We run training centres where metalworkers learn robot deburring. We need a robotic deburring training cell: a six-axis arm and a work table on one platform. Our own technicians keep the cells running.

1. We take 100 cells a year.
2. The arm carries 5 kg, tools included, and reaches 1.44 m from its vertical axis to the wrist centre.
3. The three main axes turn at 120°/s, the wrist axes at 280°/s.
4. Trainees cut a set chamfer, and also follow an uneven cast edge with a steady, yielding force of up to 35 N, with no tool change between. Burs have 6 mm shanks and run at 30,000 rpm.
5. The practice piece is a ribbed aluminium cover, 560 × 320 mm and 5 kg, with a 10 mm thick rim. Both long edges must be free for the bur.
6. The work surface lies 600 to 800 mm above the floor and carries 500 N.
7. The tool returns to a taught point within ±0.1 mm at full reach, from either side. Taught points survive moving the cell.
8. The cell rolls through a door 1.5 m wide and 2.0 m high, fits a bay 2.5 m long with its arm parked and weighs under 800 kg. It stands firm on floors 10 mm out of level. A technician may step on it (1,000 N).
9. The arm swings at least 150° either way from the table. The main axes end on mechanical stops if control fails.
10. With the drives off, any single axis can be freed by hand. One accidental press must free nothing.
11. Tools mount to ISO 9409-1-40-4-M6. Our controller has six 230 V drives and 24 V, and plugs into a size 16 B and an M23 socket. Air is at 8 bar.
12. Aluminium dust and chips are everywhere. We provide the fence.
13. Bearings, seals, belts and motors can be renewed on site with standard parts.

# The design

**What the practice piece and the bay settle**

1. *Load cases.* I take 42 N at the bur, the top of a standard floating spindle's range. At full reach that is 42 N × 1.62 m = 68 N m on the waist, and it reverses as the bur bites. With both upright drives at their 900 N m peak, the base is tipped by about 2 kN m.

2. *One welded platform.* A table on its own feet would shift against the arm at every move, and the taught points would be lost. So arm and table share a deck of 2,160 × 1,300. The table stands 1,288 in front of the waist axis. For the cover's far edge, with the floating spindle upright, the wrist needs about 1,270 of its 1,444 mm.

3. *Feet and casters.* Casters alone would let the cell rock. Six M16 feet lift the wheels 5 mm off the floor. The stems have 16 mm of spare travel with full thread. On four casters, 710 kg averages 178 kg each. But if a rough floor lifts one wheel, another can bear half the cell, 355 kg, which is too much for casters of 250 kg. I therefore take casters of 400 kg each. They are 140 mm high and put the deck 265 mm above the floor. The feet's sleeves reach 29 mm below the rails, so that the stems stay short and stiff.

**Reach without a heavy elbow**

4. *Parallel rod.* A motor at the elbow would put 5.8 kg, its gears and its housing 600 mm from the shoulder. I place both drives on the frame's uprights instead. One turns the lower arm. The other turns a 200 mm crank, and a rod passes the motion to the elbow. Both drives then use the same gears and mirrored covers.

5. *Reach.* With the lower arm 70° forward and the wrist level with the elbow, it is 150 + 600 × sin 70° + 730 = 1,444 mm.

6. *Balance springs.* At that lean the shoulder carries 9.81 × 0.94 × (30 × 0.3 + 45 × 0.6) = 332 N m, with estimated link masses. Two tension springs of 3.33 N/mm stretch 151 mm and pull on a 175 mm lever. They return 176 N m and leave 156 N m.

**Gears that can be repaired on site, yet run without play**

7. *Main axes.* A large strain wave unit would be compact, but it would have to be exchanged whole. I choose two spur stages in oil, 10:1 and 9.5:1, on catalogue bearings. All three axes share the motor, pinions and input wheel; shoulder and elbow also share the output wheel.

8. *Scissor wheels.* Teeth that stay as hobbed and hardened need 0.08 mm of play. In the last mesh that is 0.08/114 = 0.70 mrad, or 1.0 mm at 1.44 m, which fails the target. A thin second wheel on each output wheel is therefore pushed round by six springs: 6 × 199 N × 0.090 m = 107 N m, above the 68 N m load and about 10 of friction. The motor slides 0.4 mm in its pilot to set the fast mesh.

9. *Wrist.* Two shafts inside the 80 mm forearm tube drive mitre gears and belts. A sealed 50:1 strain wave unit comes last on bend and turn, so play ahead of it counts for a fiftieth.

**What each axis needs and has**

- Waist: 68 N m of 430 rated.
- Shoulder: 172 at about 50° of lean, the worst place, and 25 for the bur, of 430.
- Elbow: tools 43, wrist 27, tube 31, bur 38, together 139 of 430.
- Roll: 42 N × 0.33 m = 14, and 7 of weight, of 36.
- Bend: 42 × 0.281 = 12, and 7 of weight, of 21. This is the tightest axis.
- Turn: about 13 of 20.
- Slow pinion at peak: 900/0.114 = 7.9 kN. Its inner bearing takes about 6 kN of a static 14.6.
- Forearm tube: 42 N bends it by about 0.01 mm.

**Two cuts with no tool change**

10. A tool changer would add weight and a step that trainees don't need. One bracket holds a rigid chamfering spindle and a floating one that yields 7.5 mm at 13 to 42 N. If both pointed down, the floating one would reach 146 mm lower and meet the table first. Even a 45° tilt would leave it over 20 mm too low, as the spindles stand only 114 mm apart. So they point opposite ways, and half a turn of the flange swaps the burs. Bracket, spindles and burs weigh about 4.3 kg.

**Stops, brakes and leads**

11. The waist drives a sliding dog against polyurethane rods. Shoulder and elbow meet polyurethane blocks. Every servo motor has a brake. With the drives off, a brake is to lift only while its own button and an enable button are both held, and all buttons are recessed in a guard.

12. The harness crosses the waist as a rolling U, then climbs inside the lower arm. No wire crosses the wrist. The tool hoses run outside on the far side.

**Making, at 100 a year**

- Base, frame, waist lid: sand-cast iron, with 1.5° draft and 3 mm of stock on milled faces.
- Lower arm, crank: sand-cast ductile iron.
- Gear covers, elbow housing, belt case: sand-cast A356, the elbow housing in T6. Wrist and tilt housings are investment cast.
- Gears: 16MnCr5, hobbed and case hardened, with bores and seats ground. The three main output wheels are forged first.
- Platform and table: sawn S235 tube and laser-cut plate, welded. The deck's seats for the level are milled last.
- Pins, shafts, sleeves: turned. Tool bracket: milled from plate.
- Roll hood, cable drum: sintered PA12, which needs no mould.
- Motor cover: PC-ABS in a two-part mould. The edges of its cable notch lean 4° so that the halves can shut.
- Bought: motors, bearings, seals, belts, strain wave units, mitre gears, spindles, valves, casters, connectors.

**Assembly and service**

1. Weld and paint platform and table, mill the deck's seats for the level, then fit feet and casters.
2. Wind the scissor wheels at the bench. Set the waist gears into the lid, then close frame and base.
3. Bring the lower arm in between the uprights from the front. Push in each wheel and pinion in mesh, then fit covers and motors.
4. Build elbow, forearm and wrist as one unit. Hang it on its pivots, then add rod and springs.
5. Lay the harness, bolt the arm down and fit the tools.

Boards and battery come out through a hatch. The wrist belts lie under screwed covers, and the rear belt is felt through a capped window.

**Check against the brief**

- 100 a year: the processes suit it; not costed.
- 5 kg: met, with about 4.3 kg of tools and every axis within its rating.
- 1.44 m: met, 1,444 mm.
- Speeds: met. The main motors turn at 20 × 95 = 1,900 of 2,000 rpm, the roll motor at 46.7 × 64 = 2,990 rpm, about its rated speed. Of the wrist motors' 3,000 rpm, bend takes 46.7 × 50 × 25/20 = 2,920 and turn 2,330.
- Both cuts: met, the cast edge to 42 N at 30,000 rpm. For the chamfer, the flange makes half a turn and the bur's tapered end cuts the edge with the spindle upright. Its tip then lies 225 mm below the flange's axis and the floating spindle's lowest part 71 mm, so that one passes 154 mm above the tip; the cover is 74 mm high. At the far edge the wrist needs about 1,300 of its 1,444 mm.
- Long edges free: met; the clamps hold the short ends.
- Work surface: met, at 712 mm. 500 N bends the plate about 0.08 mm.
- Return within ±0.1 mm: missed. The waist's fast mesh alone gives ±0.09 mm at the bur, and the roll's gearbox adds its own play. The waist's input wheel must be split into a scissor pair, as a second wheel doesn't fit beside it. Its springs, the strength of its narrower teeth and the roll's play have still to be worked out. The platform may also twist when its feet are reset, so taught points need a check after a move, and it isn't shown that they survive one. Five milled seats in the deck take a machine level, across each pair of feet and along between them, so that the feet can be reset alike; the shift that remains at the bur has still to be worked out.
- Door and bay: met, 1.35 m wide over the feet, 1.69 m high to the upper bur and 2.19 m long without plugs. In work the arm sweeps beyond the platform, which the fence must allow for.
- Mass: met by estimate, 710 kg.
- Floor and step: met, 16 mm of travel; 1,000 N bends the deck about 0.12 mm. The cell's weight holds 710 × 9.81 × 0.625 = 4.4 kN m against the arm's 2.
- Swing: met, 170° either way.
- Stops: to be tested. If the drive keeps pushing after a hit, the elbow housing's tail may see about 103 MPa. As cast it would yield near 90, so the housing is heat treated to T6, which yields at about 165, or 1.6 times that stress. After such a hit the tail must still be inspected.
- Freeing an axis: not shown yet. Buttons, guard and wiring are drawn, but not the brake board's circuit. It needs the controller's 24 V, and the arm must be propped first. A timer on the brake board must lift the shoulder and elbow brakes in short pulses, so that an unpropped arm sinks in steps. Its circuit has still to be worked out; without it an unpropped arm can drop. The pulses' length is to be set on the first arm.
- Interfaces: met for the flange (four M6 on a 40 mm circle), the 16 B and M23 sockets and the air (6.9 bar at the valves, which need 6.2). The link to your controller is open: the measurement board's circuit must be worked out, and I need your protocol and pin layout.
- Dust: gears and bearings are sealed or covered, but the balance springs' bushes lie open; to be tested. Chips can also fall past the harness through the drum's 48 mm mouth to the boards in the base, so it needs a boot, which isn't drawn yet.
- Repair: met for bearings, seals and belts, though some bonded joints must be heated first. Missed for the main motors, which are ordered with a bored shaft and a special seal, so spares must be kept. The strain wave units are exchanged whole. Will you accept these motors, or shall I couple the pinions to catalogue ones, in wider drives?

Still open: full bend with nearly full turn kinks the tool hoses, and beyond 112° of bend the tools can strike the forearm. The bend's range, 115° in the model, must end short of 112°, and the controller must bar the kinking poses; until then taught paths must avoid both. The waist harness flexes both ways, and its life is to be tested. Roll and turn have no hard stops, so a control fault can tear the tool hoses: shall I add them? The first lower arms and near gear covers should be sectioned at their thick places for shrinkage.

The model below doesn't have the waist's split input wheel or the drum's boot yet, and both its circuit boards are bare outlines, the brake board without the timer. I won't release it before wheel, boot, boards and timer are worked out and you have chosen the main motors.

design.py (build123d, millimetres) builds the pieces and their assembly, and ends with product, the parts list, where each made piece names the folder of its shop programs. Its other words: bodies: what moves as one, the first standing still; joins: how the copies of a body hold; joints: a tree, each at 0 in the pose drawn; loops: pins that close a linkage; couples: gears, screws, belts and cables; springs: their two ends; order: each copy with the way it comes from, and how far; show: about six seconds of the product at work; carries: the load of its use; yearly: how many are made in a year; spec: the ratings, loads, sizes and flows of such a product; drives: what moves each axis; tools: tool points with their payload; harnesses: wires and cables with their ends, holds and runs, cut to length. Part 1 of 6:

FILE: design.py
"""Robotic deburring training cell: a six-axis parallelogram arm (5 kg, 1.44 m) with two air spindles and a fixture
table on a welded platform. The controller stands in a cabinet of its own; the wiring ends at the base's connectors.

The origin lies on the floor under axis 1, and the arm faces -x. "Near" is the arm's left side (-y), "far" its right.
"""
import math
from bisect import bisect
from collections import namedtuple
from functools import cache
from itertools import accumulate

from build123d import *


# ---------------------------------------------------------------- how sizes are written down

# A machined feature. side: where the tool comes from; at: the level of its mouth along that axis;
# spots: its places on the other two axes; core: the diameter that is there already, or that stays.
Cut = namedtuple("Cut", "kind side at spots d depth core", defaults=[0])
Teeth = namedtuple("Teeth", "module count shift start end")
Scissor = namedtuple("Scissor", "wheel bore r springs")  # the teeth of the wheel that it lies on; its bore; its springs' lever and number
Bevel = namedtuple("Bevel", "module count mate face bore hub back")
PITCH = {3: 0.5, 4: 0.7, 5: 0.8, 6: 1, 8: 1.25, 10: 1.5, 12: 1.75, 16: 2}
CAP_HEAD = {3: (5.5, 2.5), 4: (7, 3), 5: (8.5, 4), 6: (10, 5), 8: (13, 6), 10: (16, 8), 16: (24, 14)}  # ISO 4762: head, key
BUTTON_HEAD = {3: (5.7, 1.65, 2)}  # ISO 7380: head, height, key
SUNK_HEAD = {8: (17.9, 5)}  # ISO 10642: head, key
WAY = {"+X": (1, 0, 0), "-X": (-1, 0, 0), "+Y": (0, 1, 0), "-Y": (0, -1, 0), "+Z": (0, 0, 1), "-Z": (0, 0, -1)}
NEAR, FAR = -1, 1
SIDE = {NEAR: "-Y", FAR: "+Y"}
STOCK, DRAFT, LEAD = 3, 1.5, 0.5  # machining stock and draft of castings; lead-in chamfer
FIXTURE_HOLE = 6.6  # large castings are screwed to the mill's fixture through these
PRESS, BEARING_FIT = 0.04, 0.01  # interference of ground seats, on the diameter
PUSH, SLIP, REGISTER = 0.02, 0.04, 0.15  # clearance, on the diameter
DIAMOND_LAND = 0.2  # in diameters. The second dowel of each pair is a diamond pin; with a slip fit it takes up 0.1 either way in their distance
EDGE_BREAK = 0.5  # on the large plates' cut edges and the mouths of open threads
PRESSURE_ANGLE, DRILL_POINT, DOT_POINT = 20, 140, 118
# Each spur gear's teeth are this much thin. A mesh has twice that play, or 0.11 of radial room: 0.05 for the quench's run-out, 0.03 for the centres and 0.03 for gears 20 K warmer than their case
BACKLASH, BEVEL_BACKLASH = 0.04, 0.03  # the flanks stay as hobbed and hardened


def polar(r, angle, about=(0, 0)):
    return about[0] + r * math.cos(math.radians(angle)), about[1] + r * math.sin(math.radians(angle))


def circle_of(pcd, count, first=0, about=(0, 0)):
    return [polar(pcd / 2, first + 360 * k / count, about) for k in range(count)]


def grid(us, vs):
    return [(u, v) for u in us for v in vs]


def shifted(spots, by):
    return [(u + by[0], v + by[1], *rest) for u, v, *rest in spots]


def shrunk(circles, by):
    return [(u, v, r - by) for u, v, r in circles]


def oblong(u0, v0, u1, v1, r):
    """The corner circles of a rounded rectangle."""
    return [(u0 + r, v0 + r, r), (u1 - r, v0 + r, r), (u1 - r, v1 - r, r), (u0 + r, v1 - r, r)]


def above(side, at, height):
    return at + height * sum(WAY[side])


def faced(side, at, corners, stock=STOCK + 1):
    """A milled face at this level, within two corners."""
    return Cut("face", side, above(side, at, stock), corners, 0, stock)


def spot_faced(side, at, spots, d, height=STOCK + 1, core=0):
    """A counterbore or spot face whose floor lies at this level."""
    return Cut("sink", side, above(side, at, height), spots, d, height, core)


def cross_hole(level, across, d):
    """A hole for a spring pin, right through a round piece of that diameter."""
    return Cut("drill", "+X", across / 2, [(0, level)], d, across + 0.5)


def set_screw_tap(level, hub, bore, side="+Y"):
    return Cut("tap", side, hub / 2, [(0, level)], SET_SCREW[0], (hub - bore) / 2 + 2.5)


def keyseat(key, level, floor, across):
    """The seat of a parallel key in a shaft of that diameter."""
    width, _, length = key
    return Cut("slot", "+X", across / 2 + 1, grid([0], (level - (length - width) / 2, level + (length - width) / 2)), width, across / 2 + 1 - floor)


def zero_mark(side, at, spot):
    """A drilled dot. A joint's two dots stand side by side at its zero, where its turn counter is set"""
    return Cut("dot", side, above(side, at, 1), [spot], 2.5, 1.8)


def lands_on_wall(tube, side, spots):
    """Holes for M8 screws that clamp one wall of a tube; their heads pass the other."""
    other = side.translate(str.maketrans("+-", "-+"))
    return [Cut("drill", face, above(face, 0, tube[1] / 2), spots, d, tube[2] + 1) for face, d in ((side, 9), (other, 14))]


def steps(start, *lengths):
    """One side of a turned piece: from start, each (diameter, up to)."""
    points = []
    for d, end in lengths:
        points += [(d / 2, start), (d / 2, end)]
        start = end
    return points


def turned(outside, inside=None, lead=LEAD):
    """The half section (radius, z) of a turned piece, with a chamfer on each square outer corner that has room."""
    loop = outside + (inside or [(0, outside[0][1]), (0, outside[-1][1])])[::-1]
    points = []
    for a, b, c in zip(loop[-1:] + loop, loop, loop[1:] + loop[:1]):
        back, on = math.dist(a, b), math.dist(b, c)
        turn = ((b[0] - a[0]) * (c[1] - b[1]) - (b[1] - a[1]) * (c[0] - b[0])) / (back * on)
        if b[0] and lead and turn > 0.99 and min(back, on) > 2.4 * lead:
            points += [tuple(p + (q - p) * lead / run for p, q in zip(b, end)) for end, run in ((a, back), (c, on))]
        else:
            points.append(b)
    return points


def centres(a, b):
    return a.module * (a.count + b.count) / 2


MIDDLE = [(0, 0)]

# ---------------------------------------------------------------- axes

DECK_Z = 265
SHOULDER = (-150, 475)  # axis 2 from axis 1 and the base face
LOWER_ARM, FOREARM_RISE, FOREARM, FLANGE_OUT, CRANK = 600, 120, 720, 85, 200
ROD_Y = -10
RANGE = {"waist": [-170, 170], "shoulder": [-70, 70], "crank": [-65, 70], "roll": [-150, 150], "bend": [-115, 115], "turn": [-300, 300]}
MAIN_AXES = [(1, "waist"), (2, "shoulder"), (3, "crank")]
MAIN_SPEED, WRIST_SPEED, SPINDLE_RPM, PAYLOAD = 120, 280, 30000, 5

# ---------------------------------------------------------------- bearings and seals: bore, outside, width

B30202, B3004, B6805, B6904 = (15, 35, 11.75), (20, 42, 16), (25, 37, 7), (20, 37, 9)
B608, B688, B61807 = (8, 22, 7), (8, 16, 5), (35, 47, 7)
B61816, B32914, B32005, RU148 = (80, 100, 10), (70, 100, 20), (25, 47, 15), (90, 210, 25)
WAIST_SEAL, NECK_SEAL, SHAFT_SEAL, ROLL_SEAL, ELBOW_SEAL = (140, 160, 10), (85, 100, 9), (68, 90, 7), (78, 105, 10), (25, 40, 5)
KM5, KM14 = (25, 38, 7, 1.5), (70, 92, 12, 2)  # locknuts: thread, outside, width, pitch
KM14_FACE, RING_COUNTERBORE = 85, 8.6
ROD_CIRCLIP, WRIST_CIRCLIP = (42, 44.5, 1.75, 4.1), (37, 39, 1.5, 3.6)  # DIN 472: bore, groove, thickness, width
SHIM, GROOVE_PLAY, SET_SCREW, SEAL_WASHER = 0.5, 0.1, (5, 6), (6.7, 10, 1)
STOP_DOWEL, OVERRUN = (20, 40), 2  # the shoulder's stop is a hardened dowel; it meets polyurethane this many degrees beyond the range
OIL_PLUG = (10, 1, 8)  # DIN 908 and DIN 906: thread, pitch, length
MOUNT_FOOT, MOUNT_H, MOUNT_SADDLE = 3, 10, 14  # cable tie mount
TRUNK_D, BRANCH_D, CLIP_W, CLIP_T, CLIP_TAB, CLIP_PAD = 25, 19, 15, 3, 1.6, 9  # rubber-lined clips: bores for the harness below and above the frame; band; radius of their pads


def clip_centre(d):
    """Where a clip holds the harness: beside its screw, and above its pad."""
    return d / 2 + CLIP_T + 7, d / 2 + CLIP_T


# ---------------------------------------------------------------- platform

DECK_L, DECK_W, DECK_T, DECK_REAR = 2160, 1300, 10, 395
DECK_X = DECK_REAR - DECK_L / 2
RAIL = (50, 100, 4, 5)  # width, height, wall, corner
RAIL_Z = DECK_Z - DECK_T - RAIL[1]
RAIL_Y = (DECK_W - RAIL[0]) / 2
PAD_L, PAD_W, PAD_T = 530, 500, 25  # under the deck
CROSS_X = (-1520, -1100, DECK_X, -(PAD_L + RAIL[0]) / 2, (PAD_L + RAIL[0]) / 2)
FOOT_X = (50 - DECK_L / 2, 0, DECK_L / 2 - 50)
FEET = shifted(grid(FOOT_X, (-RAIL_Y, RAIL_Y)), (DECK_X, 0))
STEM_D, STEM_L, STEM_Z, DISC_H = 16, 175, 2, 26
FOOT_DISC = turned([(50, 0), (50, 12), (46, 15), (16, 18), (16, DISC_H)], steps(0, (STEM_D, DISC_H)))
FOOT_SPANNER, FOOT_FLAT_H = 24, 7  # the foot is wound by two flats on its hub, of its locknut's size
FOOT_FLATS = {f"flat {side}": faced("+Z", DISC_H - FOOT_FLAT_H, [(-15, sign * FOOT_SPANNER / 2), (15, sign * 35)], FOOT_FLAT_H) for sign, side in SIDE.items()}
SLEEVE_D, SLEEVE_COLLAR, SLEEVE_THREAD = 24, 29, (-29, 6)  # the long collar keeps the stem's free length short
FOOT_SLEEVE = turned(steps(-SLEEVE_COLLAR, (34, 0), (SLEEVE_D - 0.2, SLEEVE_THREAD[1])), steps(-SLEEVE_COLLAR, (STEM_D, SLEEVE_THREAD[1])))
RAIL_HOLES = Cut("drill", "-Z", -RAIL[1] / 2, grid(FOOT_X, [0]), SLEEVE_D, RAIL[2] + 1)
CASTERS = shifted(grid((-835, 835), (-585, 585)), (DECK_X, 0))
CASTER_PLATE, CASTER_TOP = (110, 90, 10), (100, 85, 4)
CASTER_Z = RAIL_Z - CASTER_PLATE[2]
WHEEL_D, WHEEL_W, CASTER_TRAIL, CASTER_DROP = 100, 40, 35, 90
CASTER_TAPS = Cut("tap", "-Z", 0, grid((-40, 40), (-30, 30)), 8, 13)
ARM_BOLTS = [(-204, 0), (210, -198), (210, 198)]  # three M16, the rear two through sleeves
LOCATING_SLEEVE = turned(steps(0, (25 - SLIP, 22)), steps(0, (17, 22)))
PAD_TAPS = Cut("tap", "+Z", PAD_T, ARM_BOLTS, 16, PAD_T + 5)

# ---------------------------------------------------------------- table and work

TABLE_X, TABLE_L, TABLE_W, TABLE_H = -1288, 620, 960, 435
TOP_TUBE, LEG_TUBE, RUNNER_TUBE = (40, 40, 3, 4), (50, 30, 3, 4), (30, 30, 3, 4)
LEG_X, LEG_Y, RUNNER_L = 238, 455, 596
LEG_H = TABLE_H - TOP_TUBE[1] - RUNNER_TUBE[1]
RUNNER_HOLES = lands_on_wall(RUNNER_TUBE, "-Z", grid((-283, 283), [0]))
TABLE_SCREWS = [(TABLE_X + x, y) for x, _ in RUNNER_HOLES[0].spots for y in (-LEG_Y, LEG_Y)]
# A machine level of 200 lies in these seats: across the deck at each pair of feet, and along it between them
LEVEL_L, LEVEL_W, LEVEL_DEPTH = 220, 64, 1
LEVEL_SEATS = [(DECK_X + x, 450, LEVEL_W / 2, LEVEL_L / 2) for x in FOOT_X] + [(DECK_X + x / 2, 560, LEVEL_L / 2, LEVEL_W / 2) for x in FOOT_X[::2]]
DECK_CUTS = {
    "table screws": Cut("tap", "+Z", DECK_T, TABLE_SCREWS, 8, DECK_T + 3),
    "front bolt": Cut("drill", "+Z", DECK_T, ARM_BOLTS[:1], 18, DECK_T + 1),
    "sleeves": Cut("ream", "+Z", DECK_T, ARM_BOLTS[1:], 25, DECK_T + 1),
    **{f"level seat {k}": Cut("pocket", "+Z", DECK_T, [(x - u, y - v), (x + u, y + v)], 20, LEVEL_DEPTH) for k, (x, y, u, v) in enumerate(LEVEL_SEATS, 1)}}
TOP_Y = (TABLE_W - TOP_TUBE[0]) / 2
PLATE_SCREW_X = (-170, 0, 170)
TOP_HOLES = lands_on_wall(TOP_TUBE, "+Z", grid(PLATE_SCREW_X, [0]))
FIXTURE_T, GRID = 12, 100
WORK_X, WORK_L, WORK_W, WORK_H, WORK_RIM, WORK_FLANGE, WORK_WALL = 25, 320, 560, 44, 22, 10, 7
WORK_DOWEL, WORK_STOPS = (12, 30), [(123, -160), (123, 160), (0, 243)]  # the casting's hood is pushed against three pins inside it
FIXTURE_CUTS = {
    "grid": Cut("tap", "+Z", FIXTURE_T, grid(range(-250, 251, GRID), range(-400, 401, GRID)), 8, FIXTURE_T + 3),
    "stops": Cut("ream", "+Z", FIXTURE_T, shifted(WORK_STOPS, (WORK_X, 0)), WORK_DOWEL[0], FIXTURE_T + 1),
    "screws": Cut("tap", "+Z", FIXTURE_T, grid(PLATE_SCREW_X, (-TOP_Y, TOP_Y)), 8, FIXTURE_T + 3)}
FIXTURE_TAPS = [FIXTURE_CUTS[name] for name in ("grid", "screws")]  # their mouths are countersunk
WORK_RIBS, WORK_BOSS = range(-200, 161, 60), (80, 205, 34, 74)  # boss: x, y, radius, height
CLAMPS = grid((-50, 150), (-300, 300))
STRAP_L, STRAP_W, STRAP_T, STRAP_HEEL = 70, 30, 15, 12
STRAP_CUTS = {
    "step": faced("-Z", WORK_FLANGE, [(-STRAP_W, -STRAP_L), (STRAP_W, STRAP_L / 2 - STRAP_HEEL)], WORK_FLANGE),
    "screw": Cut("drill", "-Z", WORK_FLANGE, MIDDLE, 9, STRAP_T + 1)}

# ---------------------------------------------------------------- the spur train of axes 1 to 3
# Levels count from the arm's middle plane at the shoulder; in the waist they lie WAIST_LIFT higher above the base face.

WAIST_LIFT = 32
ARM_FACE, BOSS_FACE, WALL_FACE, ROOM_FLOOR, SEAT_FACE, SPLIT, ROOM_ROOF, MOTOR_FACE, HUB_FACE = 78, 90, 105, 113, 121, 155, 180, 192, 212
PINION_FLOOR, PINION_ROOF, PINION_SEAT, OUTER_32914 = 108, 184, (B30202[1], 11), 180
OUTER_30202 = PINION_ROOF - SHIM - B30202[2]
INNER_32914 = SEAT_FACE - B32914[2]
OUTPUT_TEETH, PINION_TEETH = Teeth(2, 114, -0.4, 122, 148), Teeth(2, 12, 0.4, 121, 155)
INPUT_TEETH, MOTOR_TEETH = Teeth(1.25, 120, -0.4, 157, 169), Teeth(1.25, 12, 0.4, 155, 171)
SLOW_RATIO, FAST_RATIO = OUTPUT_TEETH.count / PINION_TEETH.count, INPUT_TEETH.count / MOTOR_TEETH.count
SLOW_CENTRES, FAST_CENTRES = centres(OUTPUT_TEETH, PINION_TEETH), centres(INPUT_TEETH, MOTOR_TEETH)
SIDE_PINION = polar(SLOW_CENTRES, -62)
SIDE_MOTOR = polar(FAST_CENTRES, -25, SIDE_PINION)
WAIST_PINION = polar(SLOW_CENTRES, -12)
WAIST_MOTOR = polar(FAST_CENTRES, 88, WAIST_PINION)  # beside the rod, which passes it when the arm leans back
# The fast mesh is set from outside, by sliding the motor in its pilot. The slow mesh's two seats are bored in one set-up.
MOTOR_SLIDE = 0.4
# The last mesh of axes 1 to 4 runs without play. A thin scissor wheel turns freely on each wheel's hub, and springs in the wheel's pockets press on its dowels,
# so that the two wheels hold the pinion's teeth between them. One more dowel stands loose in a stop hole and keeps the springs wound out of mesh
SCISSOR_HUB, SCISSOR_T, SCISSOR_FLOAT = NECK_SEAL[0], 5.5, 0.2
MAIN_SCISSOR = Scissor(OUTPUT_TEETH, SCISSOR_HUB + SLIP, 90, 6)
SCISSOR_DOWEL, SCISSOR_STOP, SPANNER_HOLE = (8, 16), 8.5, 8.5
SCISSOR_SPRING, SCISSOR_COILS, SCISSOR_FREE = (10, 2, 25), 8, 30  # outside, wire, fitted length
SPRING_POCKET, SPRING_SEAT = (40, 11, 11), (12, 6)  # length, width, depth; a cross slot at each end gives a flat seat: its flat and width
SCISSOR_CIRCLIP = (SCISSOR_HUB, 81.5, 3, 7.8)  # DIN 471: shaft, groove, thickness, width
SCISSOR_GROOVE = Cut("ring", "+Z", OUTPUT_TEETH.end + SCISSOR_T + SCISSOR_FLOAT + SCISSOR_CIRCLIP[2], MIDDLE, SCISSOR_HUB + 1, SCISSOR_CIRCLIP[2] + GROOVE_PLAY, SCISSOR_CIRCLIP[1])


def tip(teeth):
    return teeth.module * (teeth.count + 2 + 2 * teeth.shift)


def scissor_teeth(scissor):
    return scissor.wheel._replace(start=-SCISSOR_T / 2, end=SCISSOR_T / 2)


def take_up(scissor):
    """The angle by which a scissor wheel leads its wheel in mesh."""
    return math.degrees(2 * BACKLASH / (scissor.wheel.module * scissor.wheel.count / 2))


def pocket_angles(scissor):
    return [360 * (k + 0.5) / scissor.springs for k in range(scissor.springs)]


def spring_pocket(scissor, angle):
    """One spring's pocket in the wheel. It has a seat at either end, so that the wheel serves for both hands."""
    (length, width, depth), (flat, relief) = SPRING_POCKET, SPRING_SEAT
    slot = lambda d, ends: Cut("slot", "+Z", scissor.wheel.end, [polar(along, angle + 90, polar(scissor.r + out, angle)) for out, along in ends], d, depth)
    return {"spring pocket": slot(width, grid([0], (relief - length / 2, length / 2 - relief))),
            **{f"{name} seat": slot(relief, grid((-flat / 2, flat / 2), [way * (length - relief) / 2])) for name, way in (("left", 1), ("right", -1))}}


def stop_hole(scissor):
    return Cut("sink", "+Z", scissor.wheel.end, [(scissor.r, 0)], SCISSOR_STOP, SPRING_POCKET[2])


def scissor_bed(scissor):
    """All that is milled into the wheel under a scissor wheel."""
    return [stop_hole(scissor), *[cut for angle in pocket_angles(scissor) for cut in spring_pocket(scissor, angle).values()]]


def scissor_holes(scissor):
    """For the springs' dowels, then the stop's, and for the face spanner that winds the springs."""
    lead, along = take_up(scissor), SCISSOR_SPRING[2] + (SCISSOR_DOWEL[0] - SPRING_POCKET[0]) / 2
    dowels = [polar(along, angle - lead + 90, polar(scissor.r, angle - lead)) for angle in pocket_angles(scissor)] + [polar(scissor.r, -lead)]
    return {"dowels": Cut("ream", "+Z", SCISSOR_T / 2, dowels, SCISSOR_DOWEL[0] - PRESS / 2, SCISSOR_T + 0.5),
            "spanner holes": Cut("drill", "+Z", SCISSOR_T / 2, circle_of(2 * scissor.r, scissor.springs)[1:], SPANNER_HOLE, SCISSOR_T + 0.5)}


PILOT_D, HUB_SCREWS, HUB_SCREW_FACE, HUB_BORE = 25, circle_of(44, 8, 22.5), 103, 60
HUB_PIN, HUB_PINS, HUB_PIN_SEAT = (6, 32), circle_of(52, 4), 10
SHAFT_END = OUTER_32914 + B32914[2]
OUTPUT_WHEEL = turned(
    [*steps(ARM_FACE - 5, (PILOT_D - SLIP, ARM_FACE)), (32, ARM_FACE), *steps(ARM_FACE + 6, (SHAFT_SEAL[0], INNER_32914 - 0.5)),  # a cone leads the seal's lip on to its own track
     *steps(INNER_32914 + 1, (70 + BEARING_FIT, SEAT_FACE), (79, OUTPUT_TEETH.start), (tip(OUTPUT_TEETH), OUTPUT_TEETH.end),
            (SCISSOR_HUB, 162), (79, OUTER_32914), (70 + BEARING_FIT, SHAFT_END))],
    [(0, ARM_FACE - 5), (0, HUB_SCREW_FACE), *steps(HUB_SCREW_FACE, (HUB_BORE, SHAFT_END))])
OUTPUT_WEBS = [(OUTPUT_TEETH.start, 8, 104, 200), (OUTPUT_TEETH.end, -8, 104, 156)]  # forged recesses: face, depth, diameters
HUB_CUTS = {
    "screws": Cut("drill", "-Z", ARM_FACE, HUB_SCREWS, 9, HUB_SCREW_FACE - ARM_FACE + 1),
    "pins": Cut("drill", "-Z", ARM_FACE, HUB_PINS, HUB_PIN[0], HUB_SCREW_FACE - ARM_FACE + 1)}
WAIST_SCREWS, RING_SCREWS, CABLE_BORE = circle_of(112, 12, 15), circle_of(187, 12, 15), 70  # RU148's hole circles
WAIST_WHEEL = turned(
    steps(82, (RU148[0] - SLIP, SEAT_FACE - RU148[2]), (RU148[0] + BEARING_FIT, SEAT_FACE), (127, OUTPUT_TEETH.start), (tip(OUTPUT_TEETH), OUTPUT_TEETH.end), (NECK_SEAL[0], MOTOR_FACE + 1)),
    steps(82, (CABLE_BORE, MOTOR_FACE + 1)), 1)
WAIST_WEBS = [(OUTPUT_TEETH.start, 8, 140, 200)]
WAIST_TAPS = Cut("tap", "-Z", SEAT_FACE, WAIST_SCREWS, 8, 19)
PINION_SHAFT = turned(steps(PINION_FLOOR, (B30202[0] + BEARING_FIT, PINION_FLOOR + B30202[2]), (20, PINION_TEETH.start), (tip(PINION_TEETH), PINION_TEETH.end),
                            (20 + PRESS, OUTER_30202), (B30202[0] + BEARING_FIT, PINION_ROOF - SHIM)))
PINION_KEY, PINION_KEY_AT, PINION_KEY_FLOOR = (6, 6, 14), 163, 6.5  # DIN 6885: width, height, length
PINION_KEYSEAT = keyseat(PINION_KEY, PINION_KEY_AT, PINION_KEY_FLOOR, 20)
INPUT_WHEEL = turned(steps(PINION_TEETH.end, (34, INPUT_TEETH.start), (tip(INPUT_TEETH), INPUT_TEETH.end), (34, INPUT_TEETH.end + 2)), steps(PINION_TEETH.end, (20, INPUT_TEETH.end + 2)))
INPUT_KEYWAY = (PINION_KEY[0], 12.8)  # width, depth from the axis
MOTOR_NOSE, MOTOR_SOCKET_D = MOTOR_FACE - MOTOR_TEETH.end, 12
MOTOR_PINION = turned(steps(MOTOR_TEETH.start, (tip(MOTOR_TEETH), MOTOR_TEETH.end), (MOTOR_SOCKET_D - PUSH, MOTOR_FACE + 8)))

# main motor, from its flange: IEC 60072 FF115, 100 square
MOTOR_SQUARE, MOTOR_FLANGE, MOTOR_PILOT, MOTOR_PCD = 100, 10, (95, 3), 115
MOTOR_STATOR, MOTOR_BRAKE, MOTOR_END = 100, 126, 158
MOTOR_SHAFT, MOTOR_MAGNETS = 20, 50
MOTOR_PIN, MOTOR_PIN_AT = (4, MOTOR_SHAFT), -11
MOTOR_PINION_HOLE, MOTOR_SHAFT_HOLE = cross_hole(MOTOR_FACE + MOTOR_PIN_AT, MOTOR_SOCKET_D + 1, MOTOR_PIN[0]), cross_hole(MOTOR_PIN_AT, MOTOR_SHAFT, MOTOR_PIN[0])
MOTOR_ROTOR = turned(steps(-MOTOR_NOSE, (MOTOR_SHAFT, 16.2), (MOTOR_MAGNETS, MOTOR_STATOR - 14.2), (MOTOR_SHAFT, MOTOR_STATOR + 3), (64, MOTOR_STATOR + 8), (14, MOTOR_BRAKE + 20)),
                     [*steps(-MOTOR_NOSE, (MOTOR_SOCKET_D, 9)), (0, 9), (0, MOTOR_BRAKE + 20)], 0)
MOTOR_BRAKE_RING = turned(steps(MOTOR_STATOR, (92, MOTOR_BRAKE)), steps(MOTOR_STATOR, (68, MOTOR_STATOR + 8.3), (24, MOTOR_BRAKE)), 0)
MOTOR_RESOLVER = turned(steps(MOTOR_BRAKE, (52, MOTOR_BRAKE + 18)), steps(MOTOR_BRAKE, (15, MOTOR_BRAKE + 18)), 0)
MOTOR_BOX = [(0, 0, 43), (59, 0, 27)]  # connection box round the resolver
MOTOR_SOCKETS = {"power": (69, -12, MOTOR_BRAKE - 10, 17), "resolver": (69, 14, MOTOR_BRAKE - 10, 12)}  # mouth x, y, z; thread
MOTOR_RING = (60, 2)


def motor_seat(side, at, spot, tapped):
    return {
        "motor pilot": Cut("seat", side, at, [spot], MOTOR_PILOT[0] + 2 * MOTOR_SLIDE, MOTOR_PILOT[1] + 0.2),
        "O-ring": Cut("sink", side, at, [spot], MOTOR_RING[0] + 2 * MOTOR_RING[1], MOTOR_PILOT[1] + 0.8 * MOTOR_RING[1]),
        "pinion's way": Cut("sink", side, at, [spot], 40, 22),
        "motor screws": Cut("tap", side, above(side, at, STOCK), circle_of(MOTOR_PCD, 4, 45, spot), 8, STOCK + tapped)}


def plug_seats(side, at, spots):
    return {"plug faces": spot_faced(side, at, spots, 20), "oil plugs": Cut("tap", side, at, spots, OIL_PLUG[0], 12, OIL_PLUG[1])}


def circlip_groove(side, at, size):
    """The groove of a circlip that lies on a bearing's face at this level."""
    bore, groove, thickness, _ = size
    return Cut("groove", side, above(side, at, thickness + GROOVE_PLAY), MIDDLE, groove, thickness + GROOVE_PLAY, bore)


def pinion_seat(side, floor, spot):
    mouth = above(side, floor, PINION_SEAT[1])
    return {
        "pinion boss": spot_faced(side, mouth, [spot], 64),
        "pinion bearing": Cut("seat", side, mouth, [spot], *PINION_SEAT),
        "pinion relief": Cut("sink", side, floor, [spot], 28, 1.5)}


# ---------------------------------------------------------------- base

BASE_H, BASE_WALL, BASE_ROOF, BASE_FOOT, BASE_REAR = 110, 10, 16, 36, 390
BASE_PLAN = [(0, 0, 230), (335, -106, 40), (335, 106, 40)]
BASE_LUGS = [(0, 0, 205), (*ARM_BOLTS[1], 28), (300, -110, 30), (300, 110, 30), (*ARM_BOLTS[2], 28)]
BASE_NOTCH = [(*ARM_BOLTS[0], 22), (-250, 0, 30)]
BOX_FRONT, BOX_W, BOX_H, BOX_FRAME = 255, 306, 180, 14
WINDOW_W, WINDOW_H, WINDOW_Z = 244, 130, 87
WAIST_SPLIT = SEAT_FACE + WAIST_LIFT
RING_Z = WAIST_SPLIT - RU148[2]
BASE_BOSS_Z, BASE_FIXTURE, LIFTING_EYES = 79, circle_of(220, 4, 22.5), circle_of(390, 4, 45)
HUB_Z, HUB_RIM_Z = BASE_H - 1, BASE_H + 2
# a hardened and ground ring carries the waist bearing and is the oil seal's track
WAIST_HUB = turned([*steps(HUB_Z, (WAIST_SEAL[0], RING_Z - 2)), (WAIST_SEAL[0] / 2 - 1, RING_Z)], steps(HUB_Z, (RU148[0], RING_Z)))
WAIST_HUB_HOLES = Cut("drill", "+Z", RING_Z, WAIST_SCREWS, 9, RING_Z - HUB_Z + 1)
# The waist's stop: the lid's lug drives a dog along a pocket in the roof, against one of two buffers. The stretched arm's 105 J squeeze one
# by about 20, the drive's peak torque on to 27, where it has swollen to 40 across and still lies free. All running gaps lie between milled faces
STOP_R, STOP_LUG, WAIST_BUFFER, DOG = 175, (14.5, 116), (30, 63), (45, 90, 45)  # lug: radius, underside
DOG_PLAY, DOG_SEAT, DOG_DOWEL = 0.3, BASE_H - 4, (20, 50)
DOG_Z, DOG_POCKET = DOG_SEAT - DOG[2] - DOG_PLAY, (DOG[0] + DOG_PLAY, DOG[1] + 2 * (WAIST_BUFFER[1] + DOG_PLAY))
DOG_CUTS = {"dowel": Cut("seat", "+Z", DOG[2], MIDDLE, DOG_DOWEL[0] - PRESS, 30), "vent": Cut("drill", "+Z", DOG[2] - 30, MIDDLE, 8, DOG[2] - 29)}
DOG_COVER, DOG_SLOT, DOG_SCREWS = (96, 236, 8), (22, 92), grid((-35, 35), (-96, -32, 32, 96))
DOG_COVER_HOLES = Cut("drill", "+Z", DOG_COVER[2], DOG_SCREWS, 9, DOG_COVER[2] + 1)
# The harness crosses axis 1 untwisted, as a U that rolls between a drum, which turns with the frame, and the base's wall.
# It is clipped to both and lies on a glide plate
LOOP_Z, LOOP_INNER, LOOP_OUTER = 18, (70, -43), (205, 45)  # its height; radius and bearing of each clip
CLIP_Z = LOOP_Z + clip_centre(TRUNK_D)[1]
DRUM_CLIP, BASE_CLIP = (polar(r + way * clip_centre(TRUNK_D)[0], angle) for way, (r, angle) in ((-1, LOOP_INNER), (1, LOOP_OUTER)))
DRUM_R, DRUM_NECK, DRUM_WALL, DRUM_FOOT, DRUM_TOP, DRUM_MOUTH = 57, 33, 4, 4, 230, 24
DRUM_WINDOW, DRUM_GUIDE = (-75, 12, 44), (118, 130, CABLE_BORE / 2 - 0.4)  # window: bearings from the clip, height; collar in the wheel's bore: from, to, radius
DRUM = [(DRUM_R, DRUM_FOOT), (DRUM_R, 50), (DRUM_NECK, 74), (DRUM_NECK, DRUM_GUIDE[0] - 3), (DRUM_GUIDE[2], DRUM_GUIDE[0]), (DRUM_GUIDE[2], DRUM_GUIDE[1]), (DRUM_NECK, DRUM_GUIDE[1] + 3),
        (DRUM_NECK, DRUM_TOP), (DRUM_MOUTH + 1, DRUM_TOP), (DRUM_MOUTH, DRUM_TOP - 2), (DRUM_MOUTH, DRUM_TOP - 12), (DRUM_NECK - DRUM_WALL, DRUM_TOP - 24),
        (DRUM_NECK - DRUM_WALL, 72), (DRUM_R - DRUM_WALL, 48), (DRUM_R - DRUM_WALL, DRUM_FOOT)]
DRUM_INSERT, CLIP_INSERT = (3, 4, 6), (6, 7, 10)  # heat-set: thread, outside, length
DRUM_CUTS = {"plate": Cut("sink", "+Z", DRUM_TOP, circle_of(59, 4, 23), DRUM_INSERT[1], DRUM_INSERT[2] + 2), "clip": Cut("sink", "-Z", CLIP_Z, [DRUM_CLIP], CLIP_INSERT[1], CLIP_INSERT[2] + 3)}
DRUM_PLATE_T, DRUM_PLATE_HOLE, DRUM_PLATE_SCREWS = 4, 50, [polar(66, a) for a in (-34, -10)]
DRUM_PLATE_PLAN = [(0, 0, 36), *[(*spot, 9) for spot in DRUM_PLATE_SCREWS]]
DRUM_PLATE_HOLES = Cut("drill", "+Z", DRUM_PLATE_T, DRUM_CUTS["plate"].spots, 3.4, DRUM_PLATE_T + 1)
GLIDE_R, GLIDE_FLATS, GLIDE_T = 216, (-160, -90), 1
BASE_MOUNT, BASE_EARTH, BASE_MOUNT_Z = (236, 66), (242, 112), 78  # posts for the harness and the earth screw
BASE_POSTS = shifted([BASE_MOUNT], (5, -3)) + [BASE_EARTH]
HATCH, HATCH_WINDOW, HATCH_AT, HATCH_Z = (116, 268, 3), (86, 224), (329, 0), BOX_H - 2  # boards and battery come out here
HATCH_SCREWS = grid((-38, 38), (-123, 123))
PANEL_SCREWS = grid((-132, 132), (30, WINDOW_Z, 144))
BASE_CUTS = {
    "fixture holes": Cut("drill", "+Z", BASE_H, BASE_FIXTURE, FIXTURE_HOLE, BASE_ROOF + 1),
    "base face": faced("-Z", 0, [(-235, -235), (BASE_REAR + 5, 235)], 2 * STOCK),
    "bolts": Cut("drill", "-Z", 0, ARM_BOLTS, 18, BASE_FOOT + 4),
    "sleeves": Cut("seat", "-Z", 0, ARM_BOLTS[1:], 25, 13),
    "waist screw face": spot_faced("-Z", BASE_BOSS_Z, MIDDLE, 150, core=74),
    "post faces": spot_faced("-Z", BASE_MOUNT_Z, BASE_POSTS, 40),
    "earth": Cut("tap", "-Z", BASE_MOUNT_Z, [BASE_EARTH], 4, 8),
    "mount": Cut("tap", "-Z", BASE_MOUNT_Z, [BASE_MOUNT], 5, 9),
    "clip face": spot_faced("-Z", CLIP_Z, [BASE_CLIP], 32),
    "clip": Cut("tap", "-Z", CLIP_Z, [BASE_CLIP], 6, 13),
    "hub rim": spot_faced("+Z", HUB_RIM_Z, MIDDLE, 152, core=74),
    "hub seat": Cut("seat", "+Z", HUB_RIM_Z, MIDDLE, WAIST_SEAL[0] + REGISTER, HUB_RIM_Z - HUB_Z, 74),
    "waist screws": Cut("drill", "+Z", HUB_Z, WAIST_SCREWS, 9, HUB_Z - BASE_BOSS_Z + 1),
    "bolt faces": spot_faced("+Z", BASE_FOOT, ARM_BOLTS, 32),
    "dog cover's seat": Cut("pocket", "+Z", BASE_H, [(STOP_R + way * (DOG_COVER[0] / 2 + 0.5), way * (DOG_COVER[1] / 2 + 0.5)) for way in (-1, 1)], 20, BASE_H - DOG_SEAT),
    "dog pocket": Cut("pocket", "+Z", DOG_SEAT, [(STOP_R + way * DOG_POCKET[0] / 2, way * DOG_POCKET[1] / 2) for way in (-1, 1)], 18, DOG_SEAT - DOG_Z),
    "dog cover": Cut("tap", "+Z", DOG_SEAT, shifted(DOG_SCREWS, (STOP_R, 0)), 8, 15),
    "lifting eyes": Cut("tap", "+Z", BASE_H, LIFTING_EYES, 12, 22),  # for eye bolts DIN 580
    "zero mark": zero_mark("+Z", BASE_H, (0, -143)),
    "hatch face": faced("+Z", HATCH_Z, [(BOX_FRONT, -BOX_W / 2), (BASE_REAR + 5, BOX_W / 2)], STOCK),
    "hatch screws": Cut("tap", "+Z", HATCH_Z, shifted(HATCH_SCREWS, HATCH_AT), 5, 11),
    "rear face": faced("+X", BASE_REAR, [(-160, -5), (160, BOX_H + 5)]),
    "panel screws": Cut("tap", "+X", BASE_REAR, PANEL_SCREWS, 6, 17)}

# connector panel and what it carries; places are (y, z)
PANEL_W, PANEL_H, PANEL_T = 284, 160, 4
POWER_AT, SIGNAL_AT, AIR_AT, BRAKE_BOARD_AT = (55, 124), (-45, 124), (-95, 124), (58, 58)
POWER_FLANGE, POWER_HOOD, POWER_WINDOW, POWER_INSERT = (113, 43, 4), (93, 43, 28), (84, 36), (78, 32)  # heavy-duty size 16 B
POWER_SCREWS, POWER_POLES, POWER_EARTH = grid((-51.5, 51.5), (-16, 16)), grid(range(-28, 29, 8), (-10.5, -3.5, 3.5, 10.5)), (-35, 0)
INSERT_BACK, INSERT_FACE = 12, 20
BRAKE_BOARD, BRAKE_BOARD_HOLES = (116, 50), grid((-53, 0, 53), (-20, 20))
# a brake lifts only while its own button and the enable button are both held; all lie 5 under the face of a guard
AXIS_BUTTONS, ENABLE_BUTTON, BUTTON_HOLE = grid(range(-40, 41, 16), [8]), (24, -17), 10
BUTTONS = [*AXIS_BUTTONS, ENABLE_BUTTON]
GUARD_PLAN, GUARD_T, GUARD_WELL, GUARD_SCREWS = oblong(-57, -33, 57, 24, 6), 6, 18, grid((-47, 47), [-10])
GUARD_SLOT, GUARD_HOLES = [(*AXIS_BUTTONS[k], GUARD_WELL / 2) for k in (0, -1)], Cut("drill", "+Z", GUARD_T, GUARD_SCREWS, 4.5, GUARD_T + 1)
BUTTON_BOOT = [(4, -1), *steps(-1, (12, 0), (BUTTON_HOLE, PANEL_T), (13, PANEL_T + 1)), (0, PANEL_T + 1), (0, PANEL_T - 0.5), (4, PANEL_T - 0.5)]
MEASURING_BOARD, MEASURING_BOARD_HOLES = (116, 112), grid((-22, 52), (-46, 0, 46))  # all six screws lie under the hatch
BOARD_T, SPACER_H = 1.6, 10
RESOLVER_SOCKETS = grid([-46], (49, 38, 5.5, -5.5, -38, -49))
LINK_NETS, BRAKE_FEED_NETS = ["+24V", "GND", "SDO", "SDO_N", "SDI_N", "SDI"], ["LIFT", "RELEASE", "GND"]
VALVE_NETS = ["VALVE1", "VALVE2", "VALVE3", "VALVE_0V"]
BRAKE_OHMS = [60, 60, 60, 100, 100, 100]
TRAY_L, TRAY_W, TRAY_T, TRAY_LIP, TRAY_Y, TRAY_Z = 108, 104, 4, 30, -62, 24
TRAY_BOARD, TRAY_BATTERY, TRAY_WING = -76, (-84, 100), (48, 144)  # from the panel; the battery lies on a wing
BATTERY, BATTERY_SCREWS = (30, 60, 20), grid([0], (-36, 36))
TRAY_CUTS = {
    "spacers": Cut("tap", "+Z", TRAY_T, shifted(MEASURING_BOARD_HOLES, (TRAY_BOARD, 0)), 3, TRAY_T + 2),
    "battery": Cut("tap", "+Z", TRAY_T, shifted(BATTERY_SCREWS, TRAY_BATTERY), 3, TRAY_T + 2),
    "panel": Cut("tap", "+X", 0, grid((-35, 35), [19]), 4, TRAY_T + 2)}
EARTH_WASHER, EARTH_BAR, EARTH_BAR_AT = (4.3, 9, 0.8), (90, 9, 7), (-50, 88)
EARTH_BAR_SCREWS, EARTH_WAYS = grid((-40, 40), [0]), [(31.5 - 7 * k, 0) for k in range(10)]
PANEL_CUTS = {
    "signal socket": Cut("tap", "+X", PANEL_T, [SIGNAL_AT], 20, 8, 1.5),
    "air inlet": Cut("tap", "+X", PANEL_T, [AIR_AT], 16, 8, 1.5),
    "power socket": Cut("tap", "+X", PANEL_T, shifted(POWER_SCREWS, POWER_AT), 4, 6),
    "spacers": Cut("tap", "+X", PANEL_T, shifted(BRAKE_BOARD_HOLES, BRAKE_BOARD_AT), 3, 6),
    "guard": Cut("tap", "+X", PANEL_T, shifted(GUARD_SCREWS, BRAKE_BOARD_AT), 4, 6),
    "earth bar": Cut("tap", "+X", PANEL_T, shifted(EARTH_BAR_SCREWS, EARTH_BAR_AT), 4, 6),
    "tray": Cut("drill", "+X", PANEL_T, shifted(TRAY_CUTS["panel"].spots, (TRAY_Y, TRAY_Z)), 4.5, 5)}


def resolver_nets(axis):
    return ["EXC", "GND", f"SIN{axis}", f"SIN_N{axis}", f"COS{axis}", f"COS_N{axis}"]


# ---------------------------------------------------------------- turning frame, its lid and covers

CASE_R, LOBE_R, MOTOR_LOBE_R, RIM = 138, 98, 68, 18
RIM_R = CASE_R - RIM / 2
WAIST_PLAN = [(0, 0, CASE_R), (*WAIST_PINION, LOBE_R), (*WAIST_MOTOR, MOTOR_LOBE_R)]
SIDE_PLAN = [(0, 0, CASE_R), (*SIDE_PINION, LOBE_R), (*SIDE_MOTOR, MOTOR_LOBE_R)]
FRAME_TOP = MOTOR_FACE + WAIST_LIFT
LID_Z, LID_UNDERSIDE, LID_SCREW_Z = 114, 131, 137
SEAL_SHOULDER, SEAL_SHOULDER_D = LID_Z + WAIST_SEAL[2], 152  # pressed up to it, the seal has 3 of track beyond its lip
LID_SCREWS = [polar(RIM_R, a) for a in range(82, 279, 28)] + [polar(LOBE_R - RIM / 2, a, WAIST_PINION) for a in (-80, -35, 10)] + [polar(MOTOR_LOBE_R - RIM / 2, 45, WAIST_MOTOR)]
LID_DOWELS = [polar(RIM_R, 124), polar(LOBE_R - RIM / 2, -12, WAIST_PINION)]
FRAME_DOWEL, FRAME_DOWEL_SEAT = (8, 20), 10
# A drain and a level plug in the lobe's wall. The oil covers the fast mesh and stands 4 deep in the upper pinion bearing, whose seat a slot vents
SUMP, SUMP_Z, OIL_LEVEL = (188, -28), 137, 212.5
LOBE_X = WAIST_PINION[0] + LOBE_R
LID_CUTS = {
    "joint face": faced("+Z", WAIST_SPLIT, [(-STOP_R - 20, -145), (228, 145)]),
    "bearing": Cut("seat", "+Z", WAIST_SPLIT, MIDDLE, RU148[1], RU148[2], SEAL_SHOULDER_D - 2 * STOCK),
    "seal's shoulder": Cut("sink", "+Z", RING_Z, MIDDLE, SEAL_SHOULDER_D, RING_Z - SEAL_SHOULDER + 1, SEAL_SHOULDER_D - 2 * STOCK),
    "ring screws": Cut("tap", "+Z", RING_Z + STOCK, RING_SCREWS, 8, 20),
    "pinion bearing": Cut("seat", "+Z", WAIST_SPLIT, [WAIST_PINION], PINION_SEAT[0], SEAT_FACE - PINION_FLOOR),
    "pinion relief": Cut("sink", "+Z", PINION_FLOOR + WAIST_LIFT, [WAIST_PINION], 28, 1.5),
    "sump": Cut("sink", "+Z", WAIST_SPLIT, [SUMP], 28, WAIST_SPLIT - SUMP_Z),
    "drain": Cut("tap", "+X", LOBE_X, [(SUMP[1], SUMP_Z + 5.5)], OIL_PLUG[0], 22, OIL_PLUG[1]),
    "zero mark": zero_mark("-Y", 0.5 - CASE_R, (0, LID_SCREW_Z + 3)),
    "dowels": Cut("ream", "+Z", WAIST_SPLIT, LID_DOWELS, FRAME_DOWEL[0], 35),
    "screws": Cut("drill", "+Z", WAIST_SPLIT, LID_SCREWS, 9, WAIST_SPLIT - LID_SCREW_Z + 1),
    "seal": Cut("seat", "-Z", LID_Z, MIDDLE, WAIST_SEAL[1], SEAL_SHOULDER - LID_Z, SEAL_SHOULDER_D - 3 * STOCK),
    "stop lug": spot_faced("-Z", STOP_LUG[1], [(27 - STOP_R, 0)], 96),
    "screw heads": spot_faced("-Z", LID_SCREW_Z, LID_SCREWS, 20, LID_SCREW_Z - LID_Z + 1)}
LOBE_SCREW = polar(MOTOR_LOBE_R - RIM / 2, 0, SIDE_MOTOR)
COVER_SCREWS = [polar(RIM_R, a) for a in range(25, 226, 40)] + [polar(LOBE_R - RIM / 2, 245, SIDE_PINION), LOBE_SCREW, (151, -31)]
COVER_RECESS = (18, 30)  # for a screw's head: width, height
COVER_DOWELS = [polar(RIM_R, 45), polar(RIM_R, 205)]
COVER_SCREW_FACE, OIL_PLUG_FACE, OIL_PLUGS = 167, 187, [(62, 68), (28, -160)]
COVER_BREATHER = [(0, 92)]  # the oil stands up to the upper plug, and the air over it breathes here
COVER_DOME = [(164, 1, 1, 0.8), (172, 5, 2.5, 1.2), (180, 13, 5.5, 2), (186, 25, 10, 3), (189, 40, 17, 5)]  # level; how far each lobe has drawn in
COVER_HUB = (76, 64, 8)  # radius at the root and at the face; edge

COVER_CUTS = {
    "joint face": faced("+Y", -SPLIT, [(-145, -220), (208, 145)]),
    "hub face": spot_faced("+Y", -OUTER_32914, MIDDLE, 124, core=84),
    "main bearing": Cut("seat", "+Y", -OUTER_32914, MIDDLE, B32914[1], B32914[2] + SHIM),
    "main relief": Cut("sink", "+Y", -SHAFT_END, MIDDLE, 90, 3),
    "wheel's room": Cut("sink", "+Y", -SPLIT, [SIDE_PINION], 155, INPUT_TEETH.end + 3 - SPLIT, 70),
    **pinion_seat("+Y", -PINION_ROOF, SIDE_PINION),
    "dowels": Cut("ream", "+Y", -SPLIT, COVER_DOWELS, FRAME_DOWEL[0], 27),
    "screws": Cut("drill", "+Y", -SPLIT, COVER_SCREWS, 9, COVER_SCREW_FACE - SPLIT + 1),
    "motor face": spot_faced("-Y", -MOTOR_FACE, [SIDE_MOTOR], 140),
    **motor_seat("-Y", -MOTOR_FACE, SIDE_MOTOR, 12),  # blind: they lie under the oil
    "screw heads": spot_faced("-Y", -COVER_SCREW_FACE, [spot for spot in COVER_SCREWS if spot != LOBE_SCREW], *COVER_RECESS),
    # beside the motor the recess is milled open, as a round one would leave feather edges
    "open recess": Cut("slot", "-Y", -COVER_SCREW_FACE - COVER_RECESS[1], [LOBE_SCREW, polar(RIM / 2, 0, LOBE_SCREW)], *COVER_RECESS),
    **plug_seats("-Y", -OIL_PLUG_FACE, OIL_PLUGS + COVER_BREATHER)}
# the neck that leans forward from the waist to the gear housings: height, x from and to, y from and to, fullness
NECK_ROWS = [(160, -100, 30, -95, 95, 3), (205, -150, 40, -128, 128, 4), (270, -186, 36, -134, 134, 5), (340, -217, 20, -134, 134, 5), (410, -245, -10, -134, 134, 5)]
NECK_GAP = [(-146, FRAME_TOP - 2), (-203, 345), (-320, 345), (-320, 450), (100, 450), (100, FRAME_TOP - 2)]
NECK_FILLET = 16  # inside, between the neck's front wall and its sides
SPRING_LOW, SPRING_HIGH, SPRING_Y = 175, 535, 126  # the spring's pins above axis 2
SPRING_EYE_W, SPRING_PIN_D, EYE_SIDE, EYE_PLAY = 25, 12, 21.2, 0.2
LUG_IN, LUG_FACE, LUG_OUT = 85, SPRING_Y - EYE_SIDE, 119
LUG_R, TOOLING_RIB = 18, 165  # a rib to stand on is milled off each lug and leaves a corner
HARNESS_Y, FRAME_HORN = 27, (-38, 290, 10)  # a horn of the far upright carries a clip of the harness: x, z, radius
HORN_CLIP = Cut("tap", "+X", FRAME_HORN[0] + FRAME_HORN[2], [(HARNESS_Y + clip_centre(TRUNK_D)[0], FRAME_HORN[1])], 6, 13)
CARRIER_SCREWS, CARRIER_SCREW_FACE = circle_of(124, 6, 0), 116.5
SHOULDER_STOP_R, SHOULDER_BUFFER, SHELF_Y, SHELF_H = 100, (44, 22, 50), 81, 30  # the buffers lie on shelves of the far upright
SHELF_X, SHELF_Z = polar(SHOULDER_STOP_R, 90 - RANGE["shoulder"][1] - OVERRUN, (0, -STOP_DOWEL[0] / 2 - SHOULDER_BUFFER[2]))
SHELF_ENDS = (40, SHELF_X + SHOULDER_BUFFER[0] / 2 + 5)  # from axis 2: each shelf runs into the hub
SHAFT_WAY = 86
SPRING_SCREW_Y = LUG_FACE - 10
WAIST_PLUG, WAIST_PLUG_FACE = (92, -101), FRAME_TOP - 3  # the waist's oil is filled here, and breathes through the plug
FRAME_MOUNTS = [(62, -66), (32, 78)]  # cable mounts
FRAME_FIXTURE = [(-140, 262), (-30, 245), (SHOULDER[0], SHOULDER[1] + CASE_R + 8)]


def upright_cuts(sign):
    side, name = SIDE[sign], "near " if sign == NEAR else "far "
    cuts = {
        "joint face": faced(side, sign * SPLIT, shifted([(-145, -220), (208, 145)], SHOULDER)),
        "hub face": spot_faced(side, sign * SEAT_FACE, [SHOULDER], 150, core=80),
        "main bearing": Cut("seat", side, sign * SEAT_FACE, [SHOULDER], B32914[1], B32914[2], 80),
        "seal": Cut("seat", side, sign * INNER_32914, [SHOULDER], SHAFT_SEAL[1], SHAFT_SEAL[2] + 1, 80),
        "shaft's way": Cut("sink", side, sign * (INNER_32914 - SHAFT_SEAL[2] - 1), [SHOULDER], SHAFT_WAY, 7, 80),
        **pinion_seat(side, sign * PINION_FLOOR, shifted([SIDE_PINION], SHOULDER)[0]),
        "cover screws": Cut("tap", side, sign * SPLIT, shifted(COVER_SCREWS, SHOULDER), 8, 16),
        "dowels": Cut("ream", side, sign * SPLIT, shifted(COVER_DOWELS, SHOULDER), FRAME_DOWEL[0], FRAME_DOWEL_SEAT),
        "fixture holes": Cut("drill", side, sign * CASE_R, FRAME_FIXTURE, FIXTURE_HOLE, CASE_R - LUG_IN + 1),
        "lug face": faced(side, sign * LUG_FACE, shifted([(-30, SPRING_LOW - 22), (30, SPRING_LOW + 22)], SHOULDER), LUG_OUT + 1 - LUG_FACE),
        "tooling rib": Cut("slot", side, sign * (LUG_FACE + STOCK), shifted(grid((LUG_R + 5, TOOLING_RIB), [SPRING_LOW + 14.5]), SHOULDER), 22, LUG_FACE + STOCK + 1 - LUG_IN),
        "spring pin": Cut("ream", side, sign * LUG_FACE, shifted([(0, SPRING_LOW)], SHOULDER), SPRING_PIN_D, 21)}
    return {name + key: cut for key, cut in cuts.items()}


FRAME_CUTS = {
    "lid face": faced("-Z", WAIST_SPLIT, [(-145, -145), (228, 145)]),
    "lid screws": Cut("tap", "-Z", WAIST_SPLIT, LID_SCREWS, 8, 17),
    "lid dowels": Cut("ream", "-Z", WAIST_SPLIT, LID_DOWELS, FRAME_DOWEL[0], FRAME_DOWEL_SEAT),
    **pinion_seat("-Z", PINION_ROOF + WAIST_LIFT, WAIST_PINION),
    "oil way": Cut("slot", "-Z", PINION_ROOF + WAIST_LIFT - PINION_SEAT[1], shifted(grid((-32, -8), [0]), WAIST_PINION), 8, PINION_SEAT[1] + 1.5),
    "neck seal": Cut("seat", "-Z", FRAME_TOP - 16, MIDDLE, NECK_SEAL[1], 11, 84),
    "neck": Cut("sink", "-Z", FRAME_TOP - 16, MIDDLE, 92, 17, 84),
    "motor face": spot_faced("+Z", FRAME_TOP, [WAIST_MOTOR], 140),
    **motor_seat("+Z", FRAME_TOP, WAIST_MOTOR, 20),
    **plug_seats("+Z", WAIST_PLUG_FACE, [WAIST_PLUG]),
    "mounts": Cut("tap", "+Z", FRAME_TOP, FRAME_MOUNTS, 5, 13),
    "drum plate's face": spot_faced("+Z", DRUM_TOP, [polar(66, -22)], 54),
    "drum plate": Cut("tap", "+Z", DRUM_TOP, DRUM_PLATE_SCREWS, 6, 10),
    "clip": HORN_CLIP,
    **upright_cuts(NEAR), **upright_cuts(FAR),
    "carrier screw heads": spot_faced("-Y", -CARRIER_SCREW_FACE, shifted(CARRIER_SCREWS, SHOULDER), 11, SEAT_FACE - CARRIER_SCREW_FACE),
    "carrier screws": Cut("drill", "-Y", -CARRIER_SCREW_FACE, shifted(CARRIER_SCREWS, SHOULDER), 7, 31),
    "carrier face": Cut("back", "-Y", -BOSS_FACE, [SHOULDER], 146, STOCK + 1, SHAFT_WAY),
    "set screws": Cut("tap", "+Z", SHOULDER[1] + SPRING_LOW + LUG_R + 1, grid(SHOULDER[:1], (-SPRING_SCREW_Y, SPRING_SCREW_Y)), SET_SCREW[0], 16),
    "oil level": Cut("tap", "+X", LOBE_X + 1, [(SUMP[1], OIL_LEVEL)], OIL_PLUG[0], 22, OIL_PLUG[1]),
    "zero mark": zero_mark("-Y", -LUG_FACE, (SHOULDER[0], SHOULDER[1] + SPRING_LOW + LUG_R - 3))}
CARRIER_SEAT = ARM_FACE - 12
CARRIER = turned(steps(CARRIER_SEAT - 2, (B61816[0] + BEARING_FIT, CARRIER_SEAT + B61816[2]), (86, BOSS_FACE - 9), (140, BOSS_FACE)), steps(CARRIER_SEAT - 2, (72.5, BOSS_FACE)))
CARRIER_TAPS = Cut("tap", "+Z", BOSS_FACE, CARRIER_SCREWS, 6, 12)

# ---------------------------------------------------------------- lower arm, crank, rod and springs, from axis 2

ARM_HUB_R, ARM_TOP_R, ARM_WALL, FORK, LOW_FORK, ELBOW_FACE, ELBOW_SEAT = 84, 42, 7, 48, 51, 70, 28
ARM_ROWS = [(-ARM_HUB_R, -84, 84, -74, 74, 5), (15, -83, 82, -74, 74, 5), (70, -70, 62, -73, 73, 5), (140, -58, 44, -70, 70, 5), (220, -54, 40, -68, 68, 5),
            (400, -53, 40, -67, 67, 5), (510, -52, 40, -66, 66, 5), (580, -43, 41, -66, 66, 5), (LOWER_ARM + ARM_TOP_R, -42, 42, -66, 66, 5)]
ARM_ROOM_ROWS = [(0, *ARM_ROWS[1][1:]), *ARM_ROWS[2:7], (545, -48, 40, -66, 66, 5)]
ARM_LOW_TROUGH = [(80, 298), (42, 298), (28, 232)]  # room for the rod's lower eye at the stop
ARM_LOW_FORK = [(-120, 15), (-120, -120), (120, -120), (120, 298), *ARM_LOW_TROUGH[1:], (15, 232), (-20, 100), (-50, 15)]
ARM_TROUGH = [(26, 500), (26, 400), (43, 306), (80, 306)]  # the tail and the rod's eye fold into it
ARM_HIGH_FORK = [(-80, 596), (-34, 596), (-38, 535), (0, 535), (19, 500), *ARM_TROUGH, (80, 680), (-80, 680)]
